**Background**

We supply finished home cameras to a large consumer brand, which reopens the price every year. For its pet range it wants an indoor Wi-Fi camera shaped like a standing astronaut, with motorised pan and tilt. Owners put it on a shelf or sideboard to watch, hear and talk to their pets, by day and by night. We expect to build 100,000 a year.

**Goals**

- Picture at 1080p, two-way sound, and night vision without visible light.
- Pan through at least 320°, at 35°/s or more.
- Tilt through at least 40°, mostly downward, at 20°/s or more, with a clear picture throughout.
- Read as an astronaut from across a room, in several colours with crisp edges that wiping doesn't remove.
- Factory cost of 14 US dollars or less, with room to fall about 3% a year.

**Constraints**

- No more than 200 mm high, 125 mm wide and 120 mm deep, with the camera pointing any way. No more than 400 g.
- Supply is 5 V from an ordinary USB-C charger, 3.5 W in use. Cable plugs have a body up to 12.35 x 6.5 mm.
- Takes a microSD card (15 x 11 x 1 mm) that the owner can change without tools. The reset must not be pressed by accident.
- Works day and night in rooms up to 40 °C.
- Survives handling: 1.5 N m in pan against the end of travel, 0.4 N m in tilt against the end of travel, 50 N down on top of the head, and 50 N backward on a hand.

# The design

**What hands do to it**

The camera carries only itself, so people set the loads. A twist of 1.5 N m is fifty times what a small geared motor gives, so fixed stops must take it at the ends of travel. The 50 N on the head runs through the whole figure to its feet. The 50 N on a hand bends and twists the arm's root.

**The helmet turns and a ball nods in it**

A still helmet with a camera turning behind its visor would be simplest. But an opening that still looks like a visor covers less than half the head, so pan would end well short of 320°. The helmet therefore turns with the camera, and a 75 mm ball tilts behind the visor.

The tilt motor could sit outside the ball, on its support. Its can is 19 mm long, so from the support's outer face, 35 mm off the middle, it would reach 54 mm and break through the 47.5 mm helmet. A helmet that covers it would be about 116 mm across before any ears, against a limit of 125 mm. Inside the ball it fits behind the boards, and its weight helps to balance the lens.

The tilt range is 13° up and 32° down, since pets are mostly below the shelf.

**One small stepper, twice**

Both axes use the same 5 V geared stepper, rated 0.03 N m. One part at 200,000 a year helps in the price talks. It drives directly: at 2,048 steps a turn, 40°/s is 228 steps/s. A further reduction would multiply that rate and add a gear to buy.

- Pan: helmet and ball weigh about 184 g, or 1.8 N. On a thrust ring of 17.7 mm mean radius, with friction of 0.2, that takes 0.006 N m. Starting in 0.05 s adds about 0.003 N m (0.0002 kg m² x 14 rad/s²). The rest is for the harness.
- Tilt: the ball weighs about 93 g. With its centre of mass up to 5 mm off the axis, it needs 0.093 x 9.81 x 0.005 = 0.005 N m.

There are no encoders or limit switches. Each motor runs against its stop at start-up and then counts steps.

**A moulded neck**

A ball bearing would run more freely, but 0.006 N m of friction doesn't justify its price. The yoke that carries the ball is acetal, with a 32 mm journal in the greased bore of an ABS collar. Radial play is 0.12 mm. A ring under the bore, screwed on from above, leaves 0.3 mm of lift, so the head can rock about 0.5°. The motor shaft's 3.00 mm flats are pressed into a 2.92 mm seat, so the seat adds no play to the gears' own. Weight and lift go into the collar.

Two wedge teeth stop the pan. They overlap at 27 mm radius, so 1.5 N m is 55 N. The yoke's tooth is most stressed where it is 2.3 mm wide and 4.8 mm high: about 29 MPa, half of what acetal bears. The teeth use up 5°, which leaves 355°.

A fin on the ball meets the ends of a notch in a bearing cap 9.25 mm above the tilt axis. The lever along the fin is at least 10.3 mm, so 0.4 N m is up to 39 N.

**Thirteen wires through the neck**

As pan stays under a full turn, it needs no slip ring, which would be a dear part with thirteen contacts. One 3 mm sleeve is gripped below the motor and again in the yoke's hub, and hangs in a free loop between. It then follows a trough round the ball and enters through a hollow trunnion with a 10 mm bore, where it takes the tilt as twist.

The processor could sit in the wider base, but then the sensor's 15-way flat cable would have to twist through the neck. It sits in the ball, and only power, USB, the reset key, pan coils and speaker wires cross the joint. The base holds the power board with the USB-C socket, card reader and reset switch. The card has a finger dish and the reset a 2 mm pinhole.

**Heat in the ball**

At night the ball makes about 2.3 W. Two rows of seven slots in its back, about 210 mm² a row, and two rows of nine in the helmet, about 245 mm² a row, let air rise through both. In a 40 °C room I still expect the boards near 84 °C. The ball's front shell carries them, so it is PC-ABS, and the other shells stay in cheaper ABS.

**Thirty-nine mouldings**

At 100,000 a year every plastic piece earns an injection mould. Body, helmet, ball and arms are split front from rear, so each half draws nearly all straight; slides form the soles and a few cross holes. Screws from behind close all but the arms, which are glued. Walls of about 2 mm keep the mass down.

Paint would wear at the edges, and moulding two colours in one tool ties up dear tools. Straps, knee pads, goggles and ears are therefore separate pieces in solid colour. The ears are trapped between the helmet's shells; the rest are pegged or seated, and glued. The chest badge and hip piping stand 1 mm in relief, which gives a print an edge to follow. The hoses are TPU and snap in. The face is infrared-passing PC, which hides the 940 nm LEDs.

**Putting it together**

1. Close the ball and test it by itself.
2. Join yoke, collar, retaining ring and pan motor.
3. Drop the harness plug through the turntable, lay in the sleeve, seat the ball from above and screw down the two bearing caps.
4. Close the body halves round collar and arms, then screw the base top to the boots.
5. Plug in the power board while the base is open; add cover, feet and gel pad.
6. Screw the helmet shut round the yoke and snap in the hoses.

For service, two short and two long screws free the helmet's rear shell, and four under the stuck-on feet free the base cover.

**Check against the brief**

- Picture and sound: met by the 1080p sensor, microphone and speaker. The 940 nm light is invisible, as asked; its reach is to be tested.
- Pan: travel met, 355°. The speed of 40°/s is to be tested, with the harness at full twist.
- Tilt: travel met, 45°. The speed of 25°/s is to be tested, with the harness twisted.
- Clear picture: not shown yet. The drawing gives 45° - 4° = 41°. The chin enters the view in the last 4° down, and under its bevel only 4.6 mm of helmet remains. A brow 3.4 mm lower (48 mm x tan 4°) would take another 4° at the top and leave 37°. So the middle of the brow and the cap's edge, about 1 mm above its bevel, stand that much higher, which costs the face some forehead. With 1° to spare, the tolerances of lens, visor and stops must be worked out, and the view checked through the real lens.
- Astronaut from across a room: to be tested with people who haven't seen it.
- Colours: met for the trim; the prints on badge and piping aren't in the model yet, and are to be tested by wiping.
- Size: met, 180 mm high, 113 mm across the hands, and 108 mm deep with an ear turned to the back.
- Mass: met so far, about 335 g by estimate; the heat sink, not yet weighed, may add 65 g at most.
- Supply: open. The power budget, 5 V x 0.7 A = 3.5 W, is right at the limit, so the draw is to be measured; if it is over, motors or LEDs must take less. The USB opening is 13.2 x 7.4 mm.
- Card and reset: the reset is met by its pinhole; pulling a card by the 1.5 mm that stands out is to be tested.
- 40 °C room: missed. The image sensor may be at its 85 °C limit at night. The boards need a heat sink before release, which the model doesn't have yet; its size is to be worked out, and its weight counts in the ball's balance.
- 1.5 N m in pan: to be tested. The yoke's tooth holds by the sum above; the collar's tooth and its key in the body aren't worked out.
- 0.4 N m in tilt: to be tested, as the cap's screws share the load.
- 50 N on the head: to be tested. Each yoke arm sees 25 N x 18 mm on a 23 mm³ section, about 20 MPa; the base deck isn't worked out.
- 50 N on a hand: to be tested, for the glued seam. The 7 x 7.5 mm root sees about 13 MPa in bending and 12 MPa in shear.
- Cost: not costed, so neither the 14 dollars nor the 3% a year is shown; parts, mouldings and assembly must be priced before release. The shared motor, moulded bearings, wire loop and lack of encoders serve it.

Two weak spots remain. A hand that turns the head away from a stop drives the gears backward and spoils the step count until the next start; the software must be able to run the axes to their stops again in use, and the gears' strength is to be tested. And a push of about 0.9 N at eye height tips the figure when it stands loose (3.3 N x 35 mm / 124 mm), so a cat could knock it over, onto a child or a pet. Ballast up to the 400 g limit would bring only 1.1 N (3.9 N x 35 mm / 124 mm). So a washable gel pad, 60 mm across, fills the 1.5 mm between base and shelf and sticks to both. Against a push of 10 N it must pull with (10 N x 124 mm - 3.3 N x 35 mm) / 35 mm = 32 N, a mean of 0.011 MPa over its 2,830 mm². Its hold is to be tested on the usual shelf surfaces, and it adds to the cost. It works only once the owner has peeled off its liner, so the liner needs a tag that says so, which isn't specified yet.

design.py (build123d, millimetres) builds the pieces and their assembly, and ends with product, the parts list, where each made piece names the folder of its shop programs. Part 1 of 2:

FILE: design.py
"""Astronaut pan-tilt pet camera: the helmet turns on the collar, and the camera ball nods behind the visor."""

import functools
import math

from build123d import *


# ---------------------------------------------------------------- mouldings and screws
WALL, DRAFT, RIB_DRAFT, RIB = 2.0, 1.0, 0.7, 1.1
LIP_H, LIP_GAP = 1.2, 0.1  # the front shells' lips enter rebates in the rear shells
SCREW_D, SCREW_L, LONG_SCREW_L = 2.2, 6.5, 19
SMALL_D, SMALL_L, SMALL_PILOT = 1.7, 5, 1.35
PILOT, CLEAR, PILOT_DEPTH = 1.75, 2.5, 5.8
BOSS_D, WELL_D, WELL_BOSS_D, WELL_FLOOR = 4.6, 4.9, 7.3, 1.8
PEG_D, PEG_HOLE = 2.4, 2.5
GRIP = 0.04  # the interference on each face that is pressed or clamped
FRONT, REAR = -1, 1
SIDES = (-1, 1)

# ---------------------------------------------------------------- axes
TILT_Z = 124
PAN_RANGE, TILT_UP, TILT_DOWN = 355, 13, 32  # in the last 4 degrees before the lower tilt stop, the chin enters the edge of the view

# ---------------------------------------------------------------- base
BASE_R, BASE_LOW, BASE_TOP, BASE_EDGE = 55, 1.5, 21, 3.5
BASE_FLAT = 50  # the flat that carries the sockets
FOOT_D, FOOT_H, FOOT_R = 12, 2, 43
SHELF_PAD_D = 60  # between the feet; it fills the gap under the cover and sticks to the shelf
COVER_SEAT = 13
POWER_Z, POWER_T, POWER_W, POWER_Y, POWER_CORNER = 12.4, 1.6, 50, (14, 47.6), 4.5  # the board hangs under the deck with its parts below it
POWER_SCREWS = [(-21.5, 31), (21.5, 31), (1.5, 36)]
USB_X, CARD_X, RESET_X = -6.5, 11.5, -17.3
USB_WINDOW, RESET_HOLE = (13.2, 7.4), 2  # for a USB-C plug's 12.35 x 6.5 overmould, and for a pin
CARD_SLOT, CARD_DISH, DISH_DEPTH = (11.6, 1.6), (16, 7), 0.9  # for an 11 x 1 microSD card, whose end stands 1.5 out of the dish's floor
WIRE_HOLE, PLUG_SLOT = 7, (19.5, 6.5)  # the leads' plugs pass through the deck under each boot

# ---------------------------------------------------------------- body
TORSO_R, WAIST_Z, SHOULDER_Z = 28, 68, 81.4
BELLY = [(0, 35.5), (11, 37), (20.5, 42), (28, 48), (30.8, 54), (29.5, 61), (TORSO_R, WAIST_Z)]  # radius, height
LEG_X = 17
LEG = [(13.7, 24), (14, 30), (13.3, 37), (11.7, 44), (9.8, 51)]  # radius, height
BOOT_R, BOOT_TOE, BOOT_H, BOOT_EDGE, BOOT_SCREW_Y = 15.2, 21, 7.4, 4.4, 7.5
PACK_W, PACK_Z, PACK_Y, PACK_CORNER = 38, (43.5, 80.5), 41, 6
SPEAKER_D, SPEAKER_H, SPEAKER_Z = 28, 5, 62
SPEAKER_Y = PACK_Y - WALL - 0.8
BODY_SCREWS = [(s * x, z) for x, z in ((22.5, 60), (LEG_X, 40)) for s in SIDES]
NECK_R, NECK_FLANGE_R, NECK_KEY, NECK_RIB_X = 23.5, 25.6, 4, 16
GROOVE_Z, BODY_GATE_X = (79, 81.5), 25.8  # where the body halves clamp the collar, and where they are gated under it
BADGE, BADGE_Z = (14, 16), 65
PIPING = [(32.5, 56.5), (25, 50), (16, 47), (16.3, 45.4), (25, 47.8), (32.5, 51.6)]  # over each hip, from the front
RELIEF = 1
CREASE_AT, CREASE = (48, 30.8, 64.5), (2.5, 18, 14)  # under each strap: bearing, radius and height of the spindle that shapes it; its radius, length and lean
KNEE, KNEE_Z = (11, 8), 33
CLASP, CLASP_Z = (9, 4), 78
STRAP_X, STRAP_TOP, STRAP_PEG = 21, 85, (23.3, 76)  # the same pair lies on the back

# ---------------------------------------------------------------- arms and hoses
FIST_AT, FIST_R, ARM_SPREAD, ARM_WALL = (44.7, 55.3), 11.8, 28, 2
CUFF, SLEEVE_R, SHOULDER = (7, 12.5), 9.8, (21.8, 7.7)  # along the arm from the fist; the shoulder's place and radius
THUMB, PALM = (39.3, -5, 56.3, 6), (43.3, -14, 52.3, 4)  # centre and radius
ARM_FLAT, ROOT_X, ROOT_Z, ROOT_H, ROOT_W = 28.15, 23.4, 72, 7, 7.5  # the root that the body halves trap
HOSE_D, FERRULE_D = 5, 6.2
PLUG_D, PLUG_HOLE, PLUG_L, BARB_D, BARB_LAND, BARB_L = 4, 4.2, 2.55, 4.9, 1, 1.3  # the soft barbs at a hose's ends
SOCKET, SOCKET_ANGLE, SOCKET_Z, SOCKET_TOP = (8, 12), 32, 70, 33.6
SOCKET_HOLE_X, SOCKET_HOLE_W = 14.3, 5  # oblong, as the plug stands aslant to the draw
PACK_PORT = (34, 71.5)  # where each hose enters the backpack
HOSE = [(16.5, -26.4, SOCKET_Z), (23, -24.7, 70.9), (29, -20.8, 73), (35, -14.5, 76), (40, -5, 80), (41.5, 4, 83.5), (39.5, 14, 86.5),
        (35.5, 22.5, 86.2), (31.5, 28.8, 81), (27, 32.8, 74.6), (PACK_W / 2 + 0.15, *PACK_PORT)]

# ---------------------------------------------------------------- 24BYJ48 geared stepper
CAN_D, CAN_H, SHAFT_OFFSET, EAR_PITCH, EAR_T = 24, 19, 7, 31, 0.8
SHAFT_D, SHAFT_L, SHAFT_FLATS, FLATS_L = 5, 10, 3, 6
SEAT_D, SEAT_FLATS = SHAFT_D + 0.12, SHAFT_FLATS - 2 * GRIP  # a shaft's seat grips its flats and clears its round ends
LEAD_CAP = (14.6, 15.3, 16)  # width, reach from the can's centre, height

# ---------------------------------------------------------------- neck
COLLAR_Z = GROOVE_Z[1]
BEADS = [(29.9, 84.7), (30.4, 87.6), (30.9, 90.4)]  # radius and top of each ring
DECK_TOP, THRUST_Z, HUB_R, HUB_LOW, JOURNAL_PLAY = 83.1, 83.5, 16, 76.7, 0.12
TABLE_R, TABLE_TOP, LIFT_PLAY = 20.4, 85.3, 0.3
TABLE_RIM = [(TABLE_R - 0.1, 88.7), (TABLE_R - 1.5, 88.7), (HUB_R + 0.2, TABLE_TOP)]  # it ties the arms' feet together
STOP_R, STOP_TOP, STOP_TIP = (26.2, 27.9), 88.3, 1.5  # where the stop teeth overlap, their top, and a tip's width in degrees
RING_R, RING_T, RING_SCREW_R, RING_ANGLES = 18.2, 1.6, 11.7, (150, 250, 350)  # uneven, so that the ring fits one way only
PAN_FACE_Z, CARRIER_SCREW_R, CARRIER_ANGLES = 63.6, 21.3, (50, 130, 225, 315)  # uneven like the ring's
POST_D, CUP_D, CUP_H, CAN_PLAY, GUARD_T = 4.4, 6.8, 1.5, 0.1, 2
CARRIER_TOP = PAN_FACE_Z - EAR_T
CARRIER_SCREWS = [(CARRIER_SCREW_R * math.cos(math.radians(a)), CARRIER_SCREW_R * math.sin(math.radians(a))) for a in CARRIER_ANGLES]
RING_SCREWS = [(RING_SCREW_R * math.cos(math.radians(a)), RING_SCREW_R * math.sin(math.radians(a))) for a in RING_ANGLES]

# ---------------------------------------------------------------- harness: thirteen wires in one sleeve
HARNESS_D, HARNESS_SLOT = 3, 2.6  # slots grip the sleeve at the carrier, in the hub, on the yoke's arm and in the ball
FORK_AT, FORK = (6.1, 42.8), (7, 1.9)  # on the carrier: y and z of the harness, and the fork's section
GUIDE_BEARING, GUIDE_OFFSET, GUIDE_R, GUIDE_START, GUIDE_END = 62, 8, 39.2, 9.2, 68  # the trough beside the ball: its plane, its radius in it, where it starts, its last angle
GUIDE_W, GUIDE_DEPTH = 5.2, (0.9, 2.4)  # from the harness's middle to the trough's lips and to its back
PLUG_WINDOW, CHEEKS = (6, 9), (7.5, 4)  # the plug passes through the turntable end first; length and depth of the cheeks below its slot
KEEPER_AT, KEEPER, KEEPER_TURN = (-35.7, 17.5, 120), (5.2, 1.9), 35  # behind the arm; it aims the harness outward, into a wide bow before the trunnion

# ---------------------------------------------------------------- yoke
ARM_X, ARM_T, ARM_W, YOKE_KNEE_Z, YOKE_FOOT_X = 32.5, 2.8, 21, 102.5, 17.5
TRUNNION_D, TRUNNION_BORE, TRUNNION_END, TRUNNION_FLARE = 14, 10, 36.2, 1
ARM_TOPS = {-1: TILT_Z + TRUNNION_D / 2 + 0.25, 1: TILT_Z + SEAT_D / 2}
CAP_SCREW_X, CAP_SCREW_Y, CAP_T, FIN_H = 35.3, 10.6, 2, 12
CAP_LIP = (1.4, 16.4, 1.5)  # hangs outside the arm between its bosses, so that a cap fits one way only
HORN, HORN_X, HORN_Z, GUSSET = (2, 5, 21), 1.3, 146.5, (14, 11)  # stands on each cap; the helmet's ribs pinch it at this height
LUG_AT, LUG_R, LUG_T, LUG_HOLE, LEAD_IN = (38, 107), 2.4, 2, 2.3, 0.6
STOP_NOTCH = (ARM_TOPS[-1] + CAP_T - TILT_Z) * math.tan(math.radians(TILT_DOWN))
FIN_T = (STOP_NOTCH - (ARM_TOPS[-1] + CAP_T - TILT_Z) * math.tan(math.radians(TILT_UP))) * math.cos(math.radians(TILT_UP))

# ---------------------------------------------------------------- helmet
HELMET_R, JAW_Z, CROWN_Z, HELMET_LOW, NECK_HOLE_R = 47.5, 127, 131.5, 91.3, 29.6
# Half the visor from brow to chin: edge x, z; the bevel's width and depth; the black funnel's throat x, z.
VISOR = [(0, 141.7, 1.2, 0.7, 0, 136.8), (11, 141.6, 1.2, 0.7, 10.5, 137.2), (19.5, 141.5, 1.2, 0.7, 18, 138), (26.5, 142, 1.2, 0.8, 24, 139),
         (31.3, 142.8, 1.6, 1.2, 27.8, 138.9), (35, 140.8, 3, 2, 29.9, 136.8), (36.9, 135.5, 4, 2.5, 30.7, 132.5), (37.4, 127, 4.3, 2.6, 31, 125.5),
         (36.3, 117.4, 4.2, 2.6, 29.8, 118.3), (32.5, 109.8, 3.8, 2.3, 26.5, 112), (25, 104.1, 3.5, 2, 20.5, 107), (14.5, 100.3, 3.2, 1.8, 11.5, 103.2),
         (0, 98.9, 3, 1.7, 0, 101.8)]
VISOR_EDGE_T, RIM_FLANGE = 2.6, 1.1
EAR_D, EAR_TIP, EAR_X, EAR_FLANGE_D, EAR_FLANGE_T = 27, 53, 40.2, 29.6, 1.3
EAR_BAND, EAR_PAD_D, EAR_WALL = 9, 25.2, 1.3
HELMET_SCREWS, LUG_WELL_Y = [(s * 24, 159) for s in SIDES], 13
HELMET_VENT, HELMET_VENTS = (2, 14), [(4 * k, z) for k in range(-4, 5) for z in (104, 156)]  # air enters at the nape and leaves under the crown
CAP_R, CAP_RISE = 48.7, 50  # the cap stands proud of the helmet, and leans forward to this elevation
CAP_EDGE = [(0, 15), (11, 15), (19, 14.7), (30, 15), (42, 17), (52.5, 22), (63, 28.3), (75.5, 35), (92, 42), (112, 51),
            (140, 61), (180, 66)]  # bearing from the front, elevation
CAP_PEGS, CAP_PEG_L, GATE_LAND = (-11, 7), 1.6, 0.4
GOGGLE_AT, GOGGLE_R, GOGGLE_TOP, DISC_R, GOGGLE_SEAT_R = (27.5, 35.5), 16.3, 50, 10.7, 12.6
TAB, TAB_RISE, TAB_SPIGOT, TAB_PANEL = (11.4, 8.6), 21, (7, 4.4), (8.4, 5.6)
SEAT_DRAFT = 32

# ---------------------------------------------------------------- camera ball; "forward" is measured from the tilt axis
POD_R, POD_FLAT, POD_GAP = 37.5, 32, 0.9
FACE_AT, FACE_R, FACE_T, BEZEL_R, PUPIL_R, BEZEL_BACK = 20.5, 30.9, 1.5, 11, 5.7, 27
LIGHT_DROP, LIGHT_D, PIPE_SEAT = 15.5, 3, 30.4
MIC_AT, MIC_D, MIC_H, DUCT_D, PINHOLE_D = (22, -12), 6, 2.7, 2.4, 1.8
VENT, VENTS = (3, 10.5), [(6 * k, s * 20.2) for k in range(-3, 4) for s in SIDES]
POD_FORK_AT, POD_FORK = (-21, 0.5), (1.4, 6)  # x and y of the harness where a fork grips it inside the ball, and the fork's section
POD_SCREWS, TILT_FACE_X = [(0, s * 31) for s in SIDES], 26
MAIN_AT, MAIN_T, MAIN_R, MAIN_FLAT = 8.8, 1.2, 31, 26.5
MAIN_SCREWS, MAIN_PEGS = [(s * 19, s * 19) for s in SIDES], [(-19, 19), (17.5, -20.5)]  # the pegs let the board in one way only
SENSOR_AT, SENSOR_T, SENSOR_W, SENSOR_PITCH, SMALL_CLEAR, SMALL_BOSS_D = 13, 1, 32, 28, 2, 3.8
SENSOR_SCREWS, SENSOR_PEGS = ([(s * SENSOR_PITCH / 2, s * t * SENSOR_PITCH / 2) for s in SIDES] for t in (1, -1))
IR_AT, IR_T, IR_R, IR_HOLE_R, IR_SCREWS = 23.8, 1.2, 22, 7.7, [(s * 10, -s * 15.5) for s in SIDES]
HOLDER, HOLDER_PITCH, BARREL_D, BARREL_H, DECK_HOLE = (24.4, 18, 6.8), 20, 14.6, 12.5, 27.5
LENS_THREAD, LENS_D, LENS_HEIGHTS = 12, 13.8, (6, 16, 21.5)  # M12 x 0.5 board lens
HOOD_R, HOOD_T = LENS_D / 2 + 0.4, 2.5
SEAL_D, SEAL_T = (14.8, 21), 3
ANTENNA, SHELF_X, SHELF_Y = (26, 8, 0.2), -10, 15
MAIN_FRONT, SENSOR_FRONT = MAIN_AT + MAIN_T, SENSOR_AT + SENSOR_T

# ---------------------------------------------------------------- plugs; no two on a board are alike
HARNESS_PLUG, TILT_PLUG, LAMP_PLUG, FILTER_PLUG = (0, 22), (7, -22), (-7, -22), (10.5, 14.6)  # x and height on the main board's back
SENSOR_PLUG = (-20.6, 0)  # level with the sensor board's socket, as a flat cable can't step sideways
ANTENNA_PLUG, IR_PLUG = (21.4, -8.4), (0, -16.5)  # the last is on the infrared board's back
BASE_PLUG, PAN_PLUG, SPEAKER_PLUG = (-12.6, 18), (6.3, 18), (18.5, 18)  # x and y under the power board
PLUG_H, PLUG_MOUTH, PLUG_PITCH = 3.6, 2.6, 1.25

X, Y, Z = Vector(1, 0, 0), Vector(0, 1, 0), Vector(0, 0, 1)
FACING = Rot(90, 0, 0)  # +z looks forward


# ================================================================ features that many pieces share
def slope(degrees):
    return math.tan(math.radians(degrees))


def rod(d, start, way, length, draft=0.0):
    """A round pin from start along way. It narrows by the draft, or widens if that is negative."""
    plane = Plane(origin=start, z_dir=way)
    return Solid.make_cone(d / 2, d / 2 - length * slope(draft), length, plane) if draft else Solid.make_cylinder(d / 2, length, plane)


def slab(x=(-90, 90), y=(-90, 90), z=(-90, 200)):
    (x0, x1), (y0, y1), (z0, z1) = sorted(x), sorted(y), sorted(z)
    return Solid.make_box(x1 - x0, y1 - y0, z1 - z0, Plane(origin=(x0, y0, z0)))


def ball(r, at=(0, 0, 0), pole=Z, seam=Y):
    return Solid.make_sphere(r, Plane(origin=at, x_dir=seam, z_dir=pole))


def pad(size, corner, plane, length, draft=DRAFT):
    """A rectangle with round corners (square ones if 0), drawn off the plane with draft."""
    with BuildPart() as part:
        for height in (0, length):
            less = height * slope(draft)
            with BuildSketch(plane.offset(height)):
                if corner:
                    RectangleRounded(size[0] - 2 * less, size[1] - 2 * less, max(corner - less, 0.3))
                else:
                    Rectangle(size[0] - 2 * less, size[1] - 2 * less)
        loft(ruled=True)
    return part.part


def across(x, y, z, side):
    """The plane at that place that looks to the front or to the rear."""
    return Plane(origin=(x, y, z), x_dir=X, z_dir=Y * side)


def turned(points, at=(0, 0, 0), seam=Y):
    """A solid of revolution about z from (radius, height) corners. A corner given as a list of two is an arc through the first to the second."""
    with BuildPart() as part:
        with BuildSketch(Plane(origin=at, x_dir=seam, z_dir=seam.cross(Z))):
            with BuildLine():
                here = points[0]
                for step in [*points[1:], points[0]]:
                    if isinstance(step, list):
                        ThreePointArc(here, *step)
                    else:
                        Line(here, step)
                    here = step[-1] if isinstance(step, list) else step
            make_face()
        revolve(axis=Axis(at, Z))
    return part.part


def height_on(r, x, y=0.0):
    return math.sqrt(r * r - x * x - y * y)


def arc_on(r, start, end):
    """For turned(): the arc along a sphere about the origin, between two radii."""
    middle = (start + end) / 2
    return [(middle, height_on(r, middle)), (end, height_on(r, end))]


def dome(r, rim, top):
    """For turned(): the spherical arc from radius r at height rim to the axis at height top."""
    sphere = (r * r + (top - rim) ** 2) / (2 * (top - rim))
    return [(r / 2, top - sphere + height_on(sphere, r / 2)), (0, top)]


def half_shell(skin, side):
    """The front or the rear shell of skin(inset, side), with its lip or its rebate."""
    with BuildPart() as part:
        add(skin(0, side) & slab(y=(0, 90 * side)))
        if side == FRONT:
            add(skin(WALL / 2 + LIP_GAP / 2, side) & slab(y=(-1, LIP_H)))
        else:
            add(skin(WALL / 2 - LIP_GAP / 2, side) & slab(y=(-1, LIP_H + LIP_GAP)), mode=Mode.SUBTRACT)
        add(skin(WALL, side), mode=Mode.SUBTRACT)
    return part.part


def boss(x, z, side, start, toward=None, d=BOSS_D):
    """A screw boss from start out to the wall of a shell, with a web that ties it to the wall beside it."""
    post = rod(d, (x, side * start, z), Y * side, 45, -RIB_DRAFT)
    if toward is None:
        return post
    way = Vector(toward[0], 0, toward[1]).normalized()
    return post + pad((14, RIB), 0, Plane(origin=Vector(x, side * (start + 1.5), z) + way * 7, x_dir=way, z_dir=Y * side), 45, -RIB_DRAFT)


def well(x, z, floor=WELL_FLOOR):
    """The room for a screw that closes two shells from the rear: for its head, and for its shank."""
    return rod(WELL_D, (x, floor, z), Y, 60, -RIB_DRAFT) + rod(CLEAR, (x, -1, z), Y, floor + 2, -RIB_DRAFT)


def pilot(at, way, depth=PILOT_DEPTH, d=PILOT):
    """A cored hole for a tapping screw, with its lead-in."""
    return rod(d + depth * slope(RIB_DRAFT), at, way, depth, RIB_DRAFT) + rod(d + 0.8, Vector(at) - Vector(way) * 0.1, way, 0.6, 45 - 5)


def harness_notch(at):
    """Open below: it grips the harness, which runs along y through that point."""
    return pad((HARNESS_SLOT, 10), 1.2, across(at[0], at[1] - 2, at[2] + HARNESS_D / 2 - 5, REAR), 4, 0)


# ================================================================ base
def base_skin(inset, low=BASE_LOW):
    """The round plinth with its flat at the back."""
    with BuildPart() as part:
        with BuildSketch(Plane.XY.offset(low)):
            Circle(BASE_R - inset)
            with Locations((0, BASE_FLAT - inset + 20)):
                Rectangle(100, 40, mode=Mode.SUBTRACT)
        extrude(amount=BASE_TOP - inset - low, taper=DRAFT)
        fillet(part.edges().group_by(Axis.Z)[-1], BASE_EDGE - inset)
    return part.part


FEET = [(sx * FOOT_R / math.sqrt(2), sy * FOOT_R / math.sqrt(2)) for sx in SIDES for sy in SIDES]
LEGS = [(s * LEG_X, 0, 0) for s in SIDES]
BOOT_SCREWS = [(sx * LEG_X, sy * BOOT_SCREW_Y) for sx in SIDES for sy in SIDES]


def base_ports():
    """The card's slot is a funnel in a dish for the fingertip. It lies level with the socket's mouth, so that the card can go nowhere else."""
    at = lambda x, below, depth=3: across(x, BASE_FLAT - depth, POWER_Z - below, REAR)
    dish = pad(CARD_DISH, 2.5, at(CARD_X, 0.75, DISH_DEPTH), 1.2, -40) + pad([v + 2 for v in CARD_DISH], 3.5, at(CARD_X, 0.75, DISH_DEPTH - 1.2), 20, -1)
    slot = pad(CARD_SLOT, 0, at(CARD_X, 0.75), 2.5, 0) + pad(CARD_SLOT, 0, at(CARD_X, 0.75, DISH_DEPTH + 0.4), 0.6, -40)
    return [pad(USB_WINDOW, 2.5, at(USB_X, 1.6), 20, -1), dish + slot, rod(RESET_HOLE, at(RESET_X, 1.6).origin, Y, 20, -1)]


def base_holes():
    slots = [pad(PLUG_SLOT, 2, Plane(origin=(x, 0, BASE_TOP + 1), z_dir=-Z, x_dir=X), 4, -DRAFT) for x, _, _ in LEGS]
    return [rod(CLEAR, (x, y, BASE_TOP - 3), Z, 6) for x, y in BOOT_SCREWS] + slots


def make_base_top():
    ceiling = BASE_TOP - WALL
    seats = [(x, y, COVER_SEAT) for x, y in FEET] + [(x, y, POWER_Z + POWER_T) for x, y in POWER_SCREWS]
    with BuildPart() as part:
        add(base_skin(0))
        add(base_skin(WALL, BASE_LOW - 1), mode=Mode.SUBTRACT)
        # bosses for the cover and the power board, and ribs under the deck
        add([rod(BOSS_D, at, Z, ceiling + 0.5 - at[2], -DRAFT) for at in seats])
        rib = pad((25, RIB), 0, Plane(origin=(40.8, 0, ceiling - 4)), 4.5, -RIB_DRAFT) & base_skin(WALL / 2)
        add([rib.rotate(Axis.Z, angle) for angle in (0, 45, 135, 180, 225, 270, 315)])
        # sockets that locate the boots
        add([rod(BOSS_D + 2.4, (x, y, BASE_TOP), Z, 1.2, DRAFT) - rod(BOSS_D + 0.3, (x, y, BASE_TOP), Z, 1.2, -5) for x, y in BOOT_SCREWS])
        add([pilot(at, Z, 5.6) for at in seats] + base_holes() + base_ports(), mode=Mode.SUBTRACT)
    return part.part


def cover_holes():
    return [rod(FOOT_D + 0.6, (x, y, FOOT_H), -Z, 2) + rod(WELL_D, (x, y, COVER_SEAT - WELL_FLOOR), -Z, COVER_SEAT, -DRAFT)
            + rod(CLEAR, (x, y, FOOT_H), Z, COVER_SEAT)
            for x, y in FEET]


def make_base_cover():
    top = BASE_LOW + 1.8
    with BuildPart() as part:
        with BuildSketch(Plane.XY.offset(BASE_LOW)):
            Circle(BASE_R - WALL - 0.25)
            with Locations((0, BASE_FLAT - WALL - 0.25 + 20)):
                Rectangle(100, 40, mode=Mode.SUBTRACT)
        extrude(amount=top - BASE_LOW, taper=DRAFT)
        for x, y in FEET:
            add(rod(WELL_BOSS_D + 0.4, (x, y, top), Z, COVER_SEAT - top, DRAFT))
        # a ring stiffens the floor
        add(rod(32 + 2 * RIB, (0, -6, top), Z, 2, DRAFT) - rod(32, (0, -6, top), Z, 2, -DRAFT))
        add(cover_holes(), mode=Mode.SUBTRACT)
    return part.part


def make_power_board():
    with BuildPart() as part:
        with BuildSketch() as outline:
            with Locations((0, sum(POWER_Y) / 2)):
                Rectangle(POWER_W, POWER_Y[1] - POWER_Y[0])
            chamfer(outline.vertices().group_by(Axis.Y)[-1], POWER_CORNER)
            with Locations(*POWER_SCREWS):
                Circle(CLEAR / 2, mode=Mode.SUBTRACT)
        extrude(amount=POWER_T)
    return part.part


# ================================================================ body
def inset_curve(rows, inset, tangents=None):
    """Points along the smooth outline through the rows, moved inward."""
    curve = Edge.make_spline([Vector(*row) for row in rows], tangents, scale=False)
    places = [(curve.position_at(k / 24), curve.tangent_at(k / 24)) for k in range(25)]
    return [(p.X - inset * t.Y, p.Y + inset * t.X) for p, t in places]


@functools.cache
def torso(inset, side):
    outline, top = inset_curve(BELLY, inset, [X, Y]), SHOULDER_Z + 2
    outline[0], outline[-1] = (0, BELLY[0][1] + inset), (TORSO_R - inset, WAIST_Z)
    with BuildPart() as part:
        with BuildSketch(Plane(origin=(0, 0, 0), x_dir=Y * -side, z_dir=X * -side)):
            with BuildLine():
                Spline(*outline, tangents=[X, Y], tangent_scalars=[1, 1])
                Polyline(outline[-1], (TORSO_R - inset, top), (0, top), outline[0])
            make_face()
        revolve(axis=Axis.Z)
        # the shoulders fall away from the seam by the draft
        split(bisect_by=Plane(origin=(0, 0, SHOULDER_Z - inset), z_dir=(0, side * slope(RIB_DRAFT), 1)), keep=Keep.BOTTOM)
    return part.part


@functools.cache
def leg(inset, side):
    outline, low = inset_curve(LEG, inset), BASE_TOP + BOOT_H if inset else BASE_TOP + BOOT_H - WALL
    with BuildPart() as part:
        with BuildSketch(Plane(origin=(0, 0, 0), x_dir=Y * -side, z_dir=X * -side)):
            with BuildLine():
                Spline(*outline)
                Polyline(outline[-1], (0, outline[-1][1]), (0, outline[0][1]), outline[0])
            make_face()
        revolve(axis=Axis.Z)
        split(bisect_by=Plane(origin=(0, 0, low), z_dir=(0, -side * slope(DRAFT), 1)))
    return part.part


@functools.cache
def boot(inset, side):
    """Round at the heel and drawn out to the toe. Inside, it is open below."""
    r, edge, top, low = BOOT_R - inset, BOOT_EDGE - inset, BASE_TOP + BOOT_H - inset, BASE_TOP - bool(inset)
    corner = (r - 0.1 - edge * (1 - math.sqrt(0.5)), top - edge * (1 - math.sqrt(0.5)))
    heel = turned([(0, low), (r, low), (r - 0.1, top - edge), [corner, (r - 0.1 - edge, top)], (0, top)], seam=Y * -side)
    return heel if side == REAR else heel.transform_geometry(Matrix([[1, 0, 0, 0], [0, (BOOT_TOE - inset) / r, 0, 0], [0, 0, 1, 0], [0, 0, 0, 1]]))


@functools.cache
def backpack(inset):
    with BuildPart() as part:
        with BuildSketch(across(0, 9, sum(PACK_Z) / 2, REAR)):
            RectangleRounded(PACK_W + 1 - 2 * inset, PACK_Z[1] - PACK_Z[0] - 2 * inset, PACK_CORNER - inset)
        extrude(amount=PACK_Y - 9 - inset, taper=DRAFT)
        fillet(part.edges().group_by(Axis.Y)[-1], 3 - inset)
    return part.part


@functools.cache
def body_skin(inset, side):
    with BuildPart() as part:
        add(torso(inset, side))
        with Locations(*LEGS):
            add(leg(inset, side) if inset else leg(0, side) + boot(0, side))
        if side == REAR:
            add(backpack(inset))
    return part.part


def body_openings(side):
    """Halved at the seam: the neck, which closes tight on the collar, the notches for the arms, and the way for the wires down each leg."""
    neck = rod(2 * (NECK_R - GRIP), (0, 0, SHOULDER_Z - 4), Z, 20)
    roots = [pad((ROOT_H + 0.05, ROOT_W + 0.05), 0, Plane(origin=(s * 24, 0, ROOT_Z), x_dir=Z, z_dir=X * s), 40, 0) for s in SIDES]
    return [neck, *roots, *(rod(WIRE_HOLE, (s * LEG_X, 0, BASE_TOP + 4), Z, 5) for s in SIDES)]


def body_holes(side):
    """Through the wall along the draw: for the pegs of the trim, the hoses, the screws and the speaker's sound."""
    pegs = [(s * STRAP_PEG[0], STRAP_PEG[1], PEG_HOLE) for s in SIDES]
    if side == FRONT:
        pegs += [(0, CLASP_Z, PEG_HOLE), *((s * LEG_X, KNEE_Z, PEG_HOLE) for s in SIDES)]
    holes = [rod(d, (x, side * 5, z), Y * side, 50) for x, z, d in pegs]
    if side == FRONT:
        holes += [pad((SOCKET_HOLE_W, PLUG_HOLE), 2, across(s * SOCKET_HOLE_X, -5, SOCKET_Z, FRONT), 50, 0) for s in SIDES]
    else:
        grille = [(0, 0)] + [(r * math.cos(2 * math.pi * k / n), r * math.sin(2 * math.pi * k / n)) for r, n in ((4.5, 6), (9, 12)) for k in range(n)]
        holes += [rod(1.8, (x, PACK_Y - 3, SPEAKER_Z + z), Y, 20) for x, z in grille] + [well(x, z) for x, z in BODY_SCREWS]
    return holes


def pack_ports():
    return [rod(PLUG_HOLE, (s * (PACK_W / 2 - 3), *PACK_PORT), X * s, 30) for s in SIDES]


def boot_boss(side):
    return rod(BOSS_D, (0, side * BOOT_SCREW_Y, BASE_TOP), Z, BOOT_H, -DRAFT)


def body_half(side):
    inside = body_skin(WALL / 4, side)
    with BuildPart() as part:
        add(half_shell(body_skin, side))
        with Locations(*LEGS):
            add(boot(WALL, side) - boot_boss(side), mode=Mode.SUBTRACT)
        add([boss(x, z, side, 0, d=BOSS_D if side == FRONT else WELL_BOSS_D) & inside for x, z in BODY_SCREWS])
        # crush ribs above and below the shoulder fill the collar's groove
        for s in SIDES:
            rib = pad((RIB, GROOVE_Z[1] - GROOVE_Z[0] + 2 * GRIP), 0, across(s * NECK_RIB_X, side * 16, sum(GROOVE_Z) / 2, side), 7, 0)
            add(rib & rod(2 * TORSO_R - WALL, (0, 0, WAIST_Z), Z, 20))
        # a land for the gate, as high as the ribs
        add(pad((3, 1), 0, across(BODY_GATE_X, 0, GROOVE_Z[1] + GRIP - 0.5, side), 1.4, 0))
        pilots = [pilot((x, side * BOOT_SCREW_Y, BASE_TOP), Z, BOOT_H - WALL) for x, _, _ in LEGS]
        add(body_openings(side) + body_holes(side) + pilots, mode=Mode.SUBTRACT)
    return part.part


def hip_piping():
    with BuildPart() as part:
        with BuildSketch(Plane.XZ):
            with BuildLine():
                ThreePointArc(*PIPING[:3])
                Line(*PIPING[2:4])
                ThreePointArc(*PIPING[3:])
                Line(PIPING[-1], PIPING[0])
            make_face()
        extrude(amount=28, dir=-Y, taper=RIB_DRAFT)
    return part.part


def suit_crease(side):
    (bearing, r, z), (girth, length, lean) = CREASE_AT, CREASE
    return Rot(0, 0, side * bearing) * Pos(0, -r, z) * Rot(-lean, 0, 0) * turned([(0, -length / 2), [(girth, 0), (0, length / 2)]], seam=-Y)


def make_body_front():
    """The badge and the hips' piping stand in relief, and the suit creases under each strap."""
    relief, piping = torso(-RELIEF, FRONT) - torso(WALL / 4, FRONT), hip_piping()
    with BuildPart() as part:
        add(body_half(FRONT))
        add([outline & relief for outline in (pad(BADGE, 4.5, across(0, -25, BADGE_Z, FRONT), 8), piping, piping.mirror(Plane.YZ))])
        add([pilot((x, 0, z), -Y) for x, z in BODY_SCREWS] + [suit_crease(s) for s in SIDES], mode=Mode.SUBTRACT)
    return part.part


def make_body_rear():
    with BuildPart() as part:
        add(body_half(REAR))
        # the key that keeps the collar from turning
        add(pad((NECK_KEY, 2.2), 0, across(0, NECK_R + 0.3, SHOULDER_Z - WALL - 1, REAR), PACK_Y - WALL - NECK_R, -RIB_DRAFT))
        # the speaker lies on a ledge, between four posts
        ledge = rod(SPEAKER_D, (0, SPEAKER_Y, SPEAKER_Z), Y, 1.5) - rod(SPEAKER_D - 3, (0, SPEAKER_Y, SPEAKER_Z), Y, 1.5)
        ways = [X.rotate(Axis.Y, angle) for angle in (50, 130, 230, 310)]
        posts = [Plane(origin=Vector(0, SPEAKER_Y - 2, SPEAKER_Z) + way * (SPEAKER_D / 2 + 1.4), x_dir=way, z_dir=Y) for way in ways]
        add([ledge, *(pad((2.5, RIB), 0, plane, 3.3, -RIB_DRAFT) for plane in posts)])
        add(pack_ports(), mode=Mode.SUBTRACT)
    return part.part


def stud(size, corner, host, z, depth, proud):
    """A rounded pad that lies on the host's front, with a peg into it."""
    with BuildPart() as part:
        add(pad(size, corner, across(0, 2 - depth, z, FRONT), 2 + proud, 3))
        fillet(part.edges().group_by(Axis.Y)[0], 0.9)
        add(host, mode=Mode.SUBTRACT)
        add(rod(PEG_D, (0, -depth - 0.5, z), Y, 2.8))
    return part.part


def make_knee_pad():
    return stud(KNEE, 3.2, leg(0, FRONT), KNEE_Z, 13.8, 1.3)


def make_neck_clasp():
    return stud(CLASP, 1.9, torso(0, FRONT), CLASP_Z, TORSO_R, 1.5)


def strap_clearance():
    """The arch round the top of the arm."""
    with BuildPart() as part:
        with BuildSketch(Plane.YZ):
            with Locations((0, 71)):
                Ellipse(11, 11.5)
            with Locations((0, 60)):
                Rectangle(22, 22)
        extrude(amount=50)
    return part.part


def strap_seat(less=0.0):
    """What the strap lies on: the chest, and above it the room for the collar."""
    return turned([(0, 60), (TORSO_R + less, 60), (TORSO_R + less, SHOULDER_Z), (30.6 + less, SHOULDER_Z), (30.6 + less, 90), (0, 90)])


@functools.cache
def make_strap():
    with BuildPart() as part:
        add(turned([(0, 66), (29.7, 66), (30, 74), [(31, 78), (32.6, 81.5)], (32.6, STRAP_TOP + 1), (0, STRAP_TOP + 1)]))
        with BuildSketch(Plane.XZ):
            Polygon((STRAP_X, WAIST_Z + 0.3), (36, WAIST_Z), (36, STRAP_TOP), (30.5, STRAP_TOP), (26, SHOULDER_Z - 0.1), (STRAP_X + 1, SHOULDER_Z - 0.1), align=None)
        extrude(amount=30, taper=DRAFT, mode=Mode.INTERSECT)
        add([strap_seat(), strap_clearance()], mode=Mode.SUBTRACT)
        add(rod(PEG_D, (STRAP_PEG[0], -12.3, STRAP_PEG[1]), -Y, 8) & strap_seat(1))
    return part.part


def make_other_strap():
    return mirrored(make_strap())


# ================================================================ arms and hoses
ARM_AT = Pos(FIST_AT[0], 0, FIST_AT[1]) * Rot(0, -ARM_SPREAD, 0)
ARM_PINS = [(ARM_AT * Pos(0, 0, s)).position for s in (-2, SHOULDER[0] - 4)]


@functools.cache
def arm_skin(inset, side):
    """Fist, cuff, sleeve and shoulder, with a flat where the arm meets the torso."""
    fist, sleeve, top = FIST_R - inset, SLEEVE_R - inset, SHOULDER[1] - inset
    wrist = height_on(fist, sleeve - 0.6)
    cuff = [(sleeve, CUFF[1])] if inset else [[(sleeve + 0.3, sum(CUFF) / 2 + 0.3), (sleeve - 0.5, CUFF[1])], [(sleeve - 0.3, CUFF[1] + 0.6), (sleeve - 0.3, CUFF[1] + 1.4)]]
    shoulder = [(top * math.cos(math.radians(50)), SHOULDER[0] + top * math.sin(math.radians(50))), (0, SHOULDER[0] + top)]
    outline = [(0, -fist), [(fist, 0), (sleeve - 0.6, wrist)], *cuff, (top * math.cos(math.radians(12)), SHOULDER[0] + top * math.sin(math.radians(12))), shoulder]
    with BuildPart() as part:
        add(ARM_AT * turned(outline, seam=Y * -side))
        split(bisect_by=Plane(origin=(ARM_FLAT + inset, 0, 0), z_dir=(1, -side * slope(DRAFT), 0)))
    return part.part


def arm_half(side):
    with BuildPart() as part:
        add(arm_skin(0, side))
        if side == FRONT:
            add(ball(THUMB[3], THUMB[:3], X))
        add(slab(y=(0, -side * 90)), mode=Mode.SUBTRACT)
        room = arm_skin(ARM_WALL, side)
        add(room - ball(PALM[3] + ARM_WALL, PALM[:3], X, -Y) if side == FRONT else room, mode=Mode.SUBTRACT)
        if side == FRONT:
            add(ball(PALM[3], PALM[:3], X, -Y), mode=Mode.SUBTRACT)
        # the root's neck and flange, and two pins between the halves
        add(pad((5.5, ROOT_H), 0, across(ROOT_X + 3.25, 0, ROOT_Z, side), ROOT_W / 2))
        add(pad((4, ROOT_H + 2.8), 0, across(ROOT_X + 2, 0, ROOT_Z, side), ROOT_W / 2 + 2) & rod(2 * (TORSO_R - WALL - 0.1), (0, 0, 60), Z, 30))
        for at in ARM_PINS:
            add(rod(4.2, at, Y * side, 14, -DRAFT) & arm_skin(ARM_WALL / 2, side) - ball(PALM[3] + 1, PALM[:3], X, -Y))
            if side == FRONT:
                add(rod(PEG_D - 0.4, at, Y, 2.5, DRAFT))
            else:
                add(rod(PEG_HOLE - 0.4, at, Y, 3), mode=Mode.SUBTRACT)
    return part.part


def mirrored(piece):
    with BuildPart() as part:
        add(mirror(piece, Plane.YZ, mode=Mode.PRIVATE))
    return part.part


@functools.cache
def make_left_arm_front():
    return arm_half(FRONT)


@functools.cache
def make_left_arm_rear():
    return arm_half(REAR)


def make_right_arm_front():
    return mirrored(make_left_arm_front())


def make_right_arm_rear():
    return mirrored(make_left_arm_rear())


def hose_path():
    return Edge.make_spline([Vector(*p) for p in HOSE], [Vector(1, 0.15, 0.05).normalized(), -X], scale=False)


@functools.cache
def make_left_hose():
    """From its oval socket on the chest, over the shoulder to the backpack. A barb at each end snaps through the wall, and is cemented."""
    path, out = hose_path(), (-Y).rotate(Axis.Z, SOCKET_ANGLE)
    with BuildPart() as part:
        add(pad(SOCKET, 3.8, Plane(origin=out * 26 + Z * SOCKET_Z, x_dir=Z.cross(out), z_dir=out), SOCKET_TOP - 26, 0))
        fillet(part.faces().sort_by(Axis((0, 0, 0), out))[-1].edges(), 1.8)
        with BuildSketch(Plane(origin=path @ 0, z_dir=path % 0)):
            Circle(HOSE_D / 2)
        sweep(path=path)
        add([rod(FERRULE_D, path @ 0.03, path % 0.05, 4), rod(FERRULE_D, path @ 1, X, 2)])
        add(torso(0, FRONT), mode=Mode.SUBTRACT)
        for start, way in ((out * (TORSO_R + 0.4) + Z * SOCKET_Z, -out), (path @ 1 + X * 0.35, -X)):
            ledge = start + way * PLUG_L
            add(rod(PLUG_D, start, way, PLUG_L) + rod(BARB_D, ledge, way, BARB_LAND) + rod(BARB_D, ledge + way * BARB_LAND, way, BARB_L, 40))
    return part.part


def make_right_hose():
    return mirrored(make_left_hose())


# ================================================================ neck
def stop_tooth(tip, root, foot, end, low, bearing):
    """A pan stop, from its tip past its root to its foot, and straight on to its end.
    Where two meet, the root of one and the tip of the other fill the angle that the pan leaves unused."""
    at = lambda r, degrees: Vector(r, 0).rotate(Axis.Z, degrees / 2)
    a, b = at(tip, STOP_TIP), at(root, 360 - PAN_RANGE - STOP_TIP)
    c = a + (b - a) * ((foot - a.X) / (b.X - a.X))
    half = sorted([(a.X, a.Y), (c.X, c.Y), (end, c.Y)], reverse=True)
    with BuildPart() as part:
        with BuildSketch(Plane.XY.offset(TABLE_TOP).rotated((0, 0, bearing))) as outline:
            Polygon(*half, *((x, -y) for x, y in reversed(half)), align=None)
        extrude(amount=STOP_TOP - TABLE_TOP, dir=Z, taper=RIB_DRAFT)
        extrude(outline.sketch, TABLE_TOP - low, dir=-Z)
    return part.part


def post_cores():
    return [rod(2.5, (x, y, DECK_TOP + 0.5), -Z, DECK_TOP - CARRIER_TOP - 7.1, 0.5) for x, y in CARRIER_SCREWS]


def make_collar():
    """Three rings outside. Inside: the greased pan journal, its thrust ring and its stop"""
    bore, groove_low, flange_low = HUB_R + JOURNAL_PLAY, GROOVE_Z[0], SHOULDER_Z - WALL - 2
    rings, low = [], COLLAR_Z
    for r, top in BEADS:
        rings.append([(r, (low + top) / 2), (r - 0.5, top)])
        low = top
    with BuildPart() as part:
        add(turned([(bore - 0.03, HUB_LOW + LIFT_PLAY), (bore + 1.7, HUB_LOW + LIFT_PLAY), (bore + 1.8, COLLAR_Z), (NECK_R - 1.6, COLLAR_Z), (NECK_R - 1.5, flange_low),
                    (NECK_FLANGE_R, flange_low), (NECK_FLANGE_R, groove_low - 0.07), (NECK_R, groove_low), (NECK_R, COLLAR_Z), (BEADS[0][0] - 0.6, COLLAR_Z + 0.2), *rings,
                    (28.6, low), (28.2, DECK_TOP), (bore + 3, DECK_TOP), (bore + 2.8, THRUST_Z), (bore + 0.4, THRUST_Z), (bore + 0.03, THRUST_Z - 0.4)], seam=X))
        add(stop_tooth(*STOP_R, 28.6, 29, DECK_TOP, 90))
        for x, y in CARRIER_SCREWS:
            add(rod(POST_D, (x, y, CARRIER_TOP), Z, COLLAR_Z + 0.5 - CARRIER_TOP, -RIB_DRAFT) & rod(2 * NECK_R, (0, 0, COLLAR_Z + 1), -Z, 30, 0.5))
            add(pilot((x, y, CARRIER_TOP), Z, 6.4), mode=Mode.SUBTRACT)
        add(post_cores(), mode=Mode.SUBTRACT)
        add(slab((-NECK_KEY / 2, NECK_KEY / 2), (NECK_R + 0.1, 30), (flange_low - 1, groove_low + 0.1)), mode=Mode.SUBTRACT)
    return part.part


def make_retaining_ring():
    """Smooth below, where the harness passes. Its bosses centre it in the hub, and are screwed from above."""
    top = RING_T + THRUST_Z - HUB_LOW
    with BuildPart() as part:
        with BuildSketch():
            Circle(RING_R)
            Circle(HUB_R - 2, mode=Mode.SUBTRACT)
            with Locations(*RING_SCREWS):
                Circle(BOSS_D / 2 + 0.3)
        extrude(amount=RING_T)
        add([rod(BOSS_D, (x, y, RING_T), Z, top - RING_T, RIB_DRAFT) for x, y in RING_SCREWS])
        add([pilot((x, y, top), -Z, 6.8) for x, y in RING_SCREWS], mode=Mode.SUBTRACT)
    return part.part


MOTOR_SCREWS = [(s * EAR_PITCH / 2, -SHAFT_OFFSET) for s in SIDES]


def motor_pocket():
    """For the motor's can, its lead cap and its screws."""
    low = CARRIER_TOP - 6.2
    return [rod(CAN_D + CAN_PLAY, (0, -SHAFT_OFFSET, low), Z, 10, -RIB_DRAFT), pad((LEAD_CAP[0] + 0.6, 20), 0, Plane(origin=(0, -SHAFT_OFFSET - 12, low)), 10, -RIB_DRAFT),
            *(pilot((x, y, CARRIER_TOP), -Z, 7) for x, y in MOTOR_SCREWS)]


def make_motor_carrier():
    """Open at the rear, where the harness hangs in its loop. Its cups centre it on the collar's posts."""
    low, r, top = CARRIER_TOP - WELL_FLOOR, CAN_D / 2 + GUARD_T, PAN_FACE_Z + 1
    with BuildPart() as part:
        with BuildSketch(Plane.XY.offset(low)):
            with Locations(*CARRIER_SCREWS):
                Circle(CUP_D / 2)
            make_hull()
            with Locations((0, 15)):
                Rectangle(19, 30, mode=Mode.SUBTRACT)
        extrude(amount=WELL_FLOOR)
        # a rounded guard keeps the harness off the can's rim
        guard = turned([(0, low - 4.2), (r - 0.9, low - 4.2), [(r - 0.35, low - 3.95), (r - 0.1, low - 3.4)], (r, CARRIER_TOP), (r - 0.02, top - 1),
                        [(r - 0.9, top - 0.1), (r - 1.8, top - 0.9)], (0, top - 0.9)], (0, -SHAFT_OFFSET, 0), -Y)
        add(guard - slab(y=(-90, 4 - SHAFT_OFFSET), z=(CARRIER_TOP, 90)))
        add([rod(BOSS_D + 0.2, (x, y, low), -Z, 4.2, DRAFT) for x, y in MOTOR_SCREWS])
        for x, y in CARRIER_SCREWS:
            add(rod(CUP_D, (x, y, CARRIER_TOP), Z, CUP_H, DRAFT) - rod(POST_D + 0.1, (x, y, CARRIER_TOP), Z, CUP_H, -5))
        # the fork that holds the harness's fixed end
        add(pad(FORK, 0.6, Plane(origin=(0, FORK_AT[0], CARRIER_TOP), x_dir=X, z_dir=-Z), CARRIER_TOP - FORK_AT[1] + 2.5, RIB_DRAFT))
        add(harness_notch((0, *FORK_AT)), mode=Mode.SUBTRACT)
        add(motor_pocket() + [rod(CLEAR, (x, y, low), Z, WELL_FLOOR) for x, y in CARRIER_SCREWS], mode=Mode.SUBTRACT)
    return part.part


# ================================================================ yoke
def double_d(plane, length, d=SHAFT_D, flats=SHAFT_FLATS):
    """The motor shaft's section, or its seat's. The flats face the plane's y."""
    with BuildPart() as part:
        with BuildSketch(plane):
            Circle(d / 2)
            Rectangle(d + 2, flats, mode=Mode.INTERSECT)
        extrude(amount=length)
    return part.part


def yoke_inside():
    """The room for the ball between the arms, which lean out by the draft."""
    half = [(YOKE_FOOT_X, TABLE_TOP), (ARM_X, YOKE_KNEE_Z), (ARM_X + 60 * slope(RIB_DRAFT), YOKE_KNEE_Z + 60)]
    with BuildPart() as part:
        with BuildSketch(Plane.XZ):
            Polygon(*half, *((-x, z) for x, z in reversed(half)), align=None)
        extrude(amount=80, both=True)
    return part.part


def yoke_seats():
    """Open from above: the journal for the trunnion, the slot for the motor shaft, the lead-in for the ball, and the holes for the caps' screws."""
    r = TRUNNION_D / 2 + JOURNAL_PLAY
    journal = rod(2 * r, (-30, 0, TILT_Z + JOURNAL_PLAY - 0.05), -X, 12) + pad((12, 2 * r), 0, Plane(origin=(-36, 0, TILT_Z + JOURNAL_PLAY - 0.05)), 12, -DRAFT)
    slot = double_d(Plane(origin=(30, 0, TILT_Z), x_dir=Z, z_dir=X), 12, SEAT_D, SEAT_FLATS) + slab((30, 42), (-SEAT_FLATS / 2, SEAT_FLATS / 2), (TILT_Z, 140))
    slot += pad((11, SEAT_FLATS - 0.2), 0, Plane(origin=(36, 0, ARM_TOPS[1] - 0.5)), 0.8, -40)
    lead_ins = [pad((4, 30), 0, Plane(origin=(s * (ARM_X - 2), 0, ARM_TOPS[s] - 2 * LEAD_IN)), 3 * LEAD_IN, -35) for s in SIDES]
    return [journal, slot, *lead_ins, *(pilot((s * CAP_SCREW_X, t * CAP_SCREW_Y, ARM_TOPS[s]), -Z) for s in SIDES for t in SIDES)]


def lug_holes():
    return [rod(LUG_HOLE, (s * LUG_AT[0], -LUG_T, LUG_AT[1]), Y, 60) for s in SIDES]


GUIDE_AT = Rot(0, 0, GUIDE_BEARING)  # its x is the axis that the trough curves about, and the trough rises toward its y
SOCKET_D, SOCKET_LOW = SHAFT_D + 3.6, PAN_FACE_Z + SHAFT_L - FLATS_L + 0.4


def along_guide(groove):
    """The trough's body, or its groove, swept round the ball from the turntable upward."""
    lips, back = GUIDE_DEPTH
    with BuildPart() as part:
        with BuildSketch(Plane.XZ.shift_origin((GUIDE_OFFSET, 0, TILT_Z - GUIDE_R))):
            if groove:
                Circle(HARNESS_D / 2)
                Polygon((-HARNESS_D / 2, 0), (HARNESS_D / 2, 0), (HARNESS_D / 2 + 0.15, 2), (-HARNESS_D / 2 - 0.15, 2), align=None)
            else:
                Polygon((-GUIDE_W / 2, -back), (GUIDE_W / 2, -back), (GUIDE_W / 2 - 0.15, lips), (0.15 - GUIDE_W / 2, lips), align=None)
        revolve(axis=Axis((0, 0, TILT_Z), X), revolution_arc=GUIDE_END + groove)
    return GUIDE_AT * (part.part & slab(y=(GUIDE_START - groove, 90), z=(THRUST_Z + 0.3, 200)))


def under_guide():
    """All that lies between the trough's back and the level of the turntable."""
    reach = (GUIDE_R + GUIDE_DEPTH[1]) * math.sin(math.radians(GUIDE_END))
    room = slab((GUIDE_OFFSET - GUIDE_W / 2, GUIDE_OFFSET + GUIDE_W / 2), (GUIDE_START, reach), (TABLE_TOP, TILT_Z))
    return GUIDE_AT * (room - rod(2 * (GUIDE_R + GUIDE_DEPTH[1]), (0, 0, TILT_Z), X, 20))


def table_pockets():
    """Open from above: the harness's groove, and the core of the shaft's socket."""
    return [along_guide(True), rod(SHAFT_D - 0.5, (0, 0, TABLE_TOP + 0.1), -Z, TABLE_TOP - SOCKET_LOW - FLATS_L - 1.2, RIB_DRAFT)]

def harness_way():
    """Through the turntable: a window for the plug, and from it the slot that grips the sleeve."""
    down = lambda x, y: Plane(origin=(x, y, TABLE_TOP + 0.1), x_dir=X, z_dir=-Z)
    slot = pad((HARNESS_SLOT - 0.1, 2 * GUIDE_START), 0, down(GUIDE_OFFSET, 0), 8, -RIB_DRAFT) & slab(y=(-2, 90))
    return GUIDE_AT * (slot + pad(PLUG_WINDOW, 2, down(GUIDE_OFFSET - 0.3, -PLUG_WINDOW[1] / 2), 3, -DRAFT))


def keeper():
    """A fork that grips the rising harness, on a web from the rear boss of the trunnion's arm."""
    x, y, z = KEEPER_AT
    down = lambda *at: Plane(origin=(*at, ARM_TOPS[-1]), x_dir=X, z_dir=-Z)
    fork = pad(KEEPER, 0, down(0, 0), ARM_TOPS[-1] - z + 2, RIB_DRAFT) - harness_notch((0, 0, z + 0.5))
    web = pad((WALL, y - CAP_SCREW_Y), 0, down(-CAP_SCREW_X, (y + CAP_SCREW_Y) / 2), ARM_TOPS[-1] - z - 4, RIB_DRAFT)
    return Pos(x, y, 0) * Rot(0, 0, -KEEPER_TURN) * fork + web


def make_yoke():
    outer = ARM_X + ARM_T
    half = [(YOKE_FOOT_X + 2, THRUST_Z + 0.2), (outer, YOKE_KNEE_Z - 0.6), (outer + 40 * slope(RIB_DRAFT), YOKE_KNEE_Z + 40)]
    with BuildPart() as part:
        with BuildSketch(Plane.XZ):
            Polygon(*half, *((-x, z) for x, z in reversed(half)), align=None)
        extrude(amount=ARM_W, both=True)
        add(pad((100, ARM_W), 0, Plane(origin=(0, 0, THRUST_Z)), 60, -RIB_DRAFT), mode=Mode.INTERSECT)
        for s in SIDES:
            add(slab((0, s * 60), z=(ARM_TOPS[s], 200)), mode=Mode.SUBTRACT)
            for t in SIDES:
                add(rod(BOSS_D + 0.2, (s * CAP_SCREW_X, t * CAP_SCREW_Y, ARM_TOPS[s]), -Z, 7.5, DRAFT))
        with BuildSketch(Plane.XZ):
            with Locations((0, LUG_AT[1])):
                SlotCenterToCenter(2 * LUG_AT[0], 2 * LUG_R)
        extrude(amount=LUG_T / 2, both=True)
        add(yoke_inside(), mode=Mode.SUBTRACT)
        # turntable and hub, with the socket that is pressed on the pan shaft
        add(turned([(0, HUB_LOW), (HUB_R - 0.4, HUB_LOW), (HUB_R - 0.03, HUB_LOW + 0.4), (HUB_R + 0.03, THRUST_Z), (TABLE_R, THRUST_Z), *TABLE_RIM, (0, TABLE_TOP)]))
        add(rod(2 * HUB_R - 3.8, (0, 0, HUB_LOW - 1), Z, THRUST_Z - HUB_LOW + 1, DRAFT), mode=Mode.SUBTRACT)
        add(stop_tooth(*STOP_R[::-1], TABLE_R + 0.6, HUB_R - 1, THRUST_Z, 270))
        add(rod(SOCKET_D, (0, 0, SOCKET_LOW), Z, TABLE_TOP - SOCKET_LOW, -RIB_DRAFT))
        add([double_d(Plane(origin=(0, 0, SOCKET_LOW)), FLATS_L, SEAT_D, SEAT_FLATS), rod(SHAFT_D + 0.9, (0, 0, SOCKET_LOW), Z, 1.5, 45)], mode=Mode.SUBTRACT)
        # the harness is gripped between two cheeks, lies in a trough that the ball closes, and passes a keeper beside the trunnion
        add(GUIDE_AT * pad((GUIDE_W - 0.1, CHEEKS[0]), 0, Plane(origin=(GUIDE_OFFSET, CHEEKS[0] / 2 + 0.2, THRUST_Z), x_dir=X, z_dir=-Z), CHEEKS[1], RIB_DRAFT))
        add([along_guide(False), under_guide() & rod(2 * TABLE_R - 1, (0, 0, THRUST_Z), Z, 10)])
        add(keeper())
        add([rod(CLEAR, (x, y, THRUST_Z), Z, WALL) for x, y in RING_SCREWS] + [harness_way(), *table_pockets()], mode=Mode.SUBTRACT)
        add(yoke_seats() + lug_holes(), mode=Mode.SUBTRACT)
    return part.part


def make_bearing_cap():
    """Closes an arm of the yoke, and steadies the helmet by its horn. On the trunnion's side, the ends of its notch are the tilt stops."""
    with BuildPart() as part:
        with BuildSketch():
            SlotCenterToCenter(2 * CAP_SCREW_Y, BOSS_D + 0.4, rotation=90)
            with Locations((-2.5, 0)):
                Rectangle(3, 2 * STOP_NOTCH, mode=Mode.SUBTRACT)
            with Locations((0, -CAP_SCREW_Y), (0, CAP_SCREW_Y)):
                Circle(CLEAR / 2, mode=Mode.SUBTRACT)
        extrude(amount=CAP_T)
        add(pad(CAP_LIP[:2], 0, Plane(origin=(BOSS_D / 2 + 0.2 - CAP_LIP[0] / 2, 0, 0), x_dir=X, z_dir=-Z), CAP_LIP[2], 5))
        horn = Plane(origin=(HORN_X, 0, CAP_T))
        with BuildSketch(Plane.YZ):
            Polygon((-GUSSET[0] / 2, CAP_T), (GUSSET[0] / 2, CAP_T), (HORN[1] / 2 - 0.3, CAP_T + GUSSET[1]), (0.3 - HORN[1] / 2, CAP_T + GUSSET[1]), align=None)
        gusset = extrude(amount=2 * HORN[0], mode=Mode.PRIVATE) & pad((HORN[0], 20), 0, horn, HORN[2], RIB_DRAFT)
        add([pad(HORN[:2], 0, horn, HORN[2], RIB_DRAFT), gusset])
    return part.part


# ================================================================ helmet
@functools.cache
def helmet_skin(inset, side):
    r, q = HELMET_R - inset, (HELMET_R - inset) * math.sqrt(0.5)
    return turned([(0, JAW_Z - r), [(q, JAW_Z - q), (r, JAW_Z)], (r, CROWN_Z), [(q, CROWN_Z + q), (0, CROWN_Z + r)]], seam=Y * -side)


def on_helmet(x, z, r):
    return Vector(x, -height_on(r, x, z - min(max(z, JAW_Z), CROWN_Z)), z)


@functools.cache
def visor_lines():
    """All round the visor: its edge, the way outward from the edge, the bevel's outer line, and the funnel's throat."""
    rows = VISOR + [(-x, z, w, d, -tx, tz) for x, z, w, d, tx, tz in VISOR[-2:0:-1]]
    out = [Vector(a[1] - b[1], 0, b[0] - a[0]).normalized() for a, b in zip(rows[-1:] + rows[:-1], rows[1:] + rows[:1])]
    edge = [on_helmet(x, z, HELMET_R - d) for x, z, _, d, _, _ in rows]
    bevel = [on_helmet(x + n.X * w, z + n.Z * w, HELMET_R) for (x, z, w, *_), n in zip(rows, out)]
    throat = [Vector(tx, -height_on(POD_R + POD_GAP, tx, tz - TILT_Z), tz) for *_, tx, tz in rows]
    return edge, out, bevel, throat


def visor_line(outward=0.0, back=0.0, y=None):
    edge, out, _, _ = visor_lines()
    points = [p + n * outward + Y * back for p, n in zip(edge, out)]
    return points if y is None else [Vector(p.X, y, p.Z) for p in points]


def visor_loft(lines, ring=False):
    """A solid through closed lines round the visor: a ring, or a plug with flat ends."""
    edge, steps = visor_lines()[0], [0.0]
    for a, b in zip(edge, edge[1:] + edge[:1]):
        steps.append(steps[-1] + (b - a).length)
    curves = [Edge.make_spline(line, periodic=True, parameters=steps) for line in lines]
    faces = [Face.make_surface_from_curves(a, b) for a, b in zip(curves, curves[1:] + curves[:1] * ring)]
    return Solid(Shell(faces if ring else faces + [Face(Wire([curves[0]])), Face(Wire([curves[-1]]))])).fix()


def visor_cut():
    edge, _, bevel, _ = visor_lines()
    beyond = [p + (q - p) * 1.5 for p, q in zip(edge, bevel)]
    return visor_loft([[Vector(p.X, -70, p.Z) for p in beyond], beyond, edge, visor_line(-0.6, y=-8)])


def helmet_openings():
    """Halved at the seam: for the neck and the ears."""
    return [rod(2 * NECK_HOLE_R, (0, 0, 70), Z, 28), *(rod(EAR_D + 0.2, (s * 38, 0, TILT_Z), X * s, 40) for s in SIDES)]


def cap_peg_holes():
    """Oblong, as the cap's pegs stand aslant to the draw."""
    places = [(CAP_AT * Pos(0, y, height_on(HELMET_R, y) - CAP_PEG_L / 2)).position for y in CAP_PEGS]
    return [pad((PEG_HOLE, 3.2), 0.6, across(0, -10, at.Z + 0.05, FRONT), 40, 0) for at in places]


def helmet_wells():
    return [well(x, z) for x, z in HELMET_SCREWS] + [well(s * LUG_AT[0], LUG_AT[1], LUG_WELL_Y) for s in SIDES]


def helmet_vents():
    return [pad(HELMET_VENT, 0.9, across(x, 26, z, REAR), 30, -0.5) for x, z in HELMET_VENTS]


def horn_rib(s, side):
    """Its notch closes on the horn of a bearing cap, so that the helmet is held at four points"""
    x, less = s * (CAP_SCREW_X + HORN_X), (HORN_Z - ARM_TOPS[s] - CAP_T) * slope(RIB_DRAFT)
    notch = pad((HORN[0] - 2 * less + 0.1, 4), 0, across(x, side * (HORN[1] / 2 - less), HORN_Z, -side), 2, -20)
    return pad((14, RIB + 0.1), 0, across(x + s * 3.5, side * (LIP_H + 0.2), HORN_Z, side), 30, -0.5) - notch
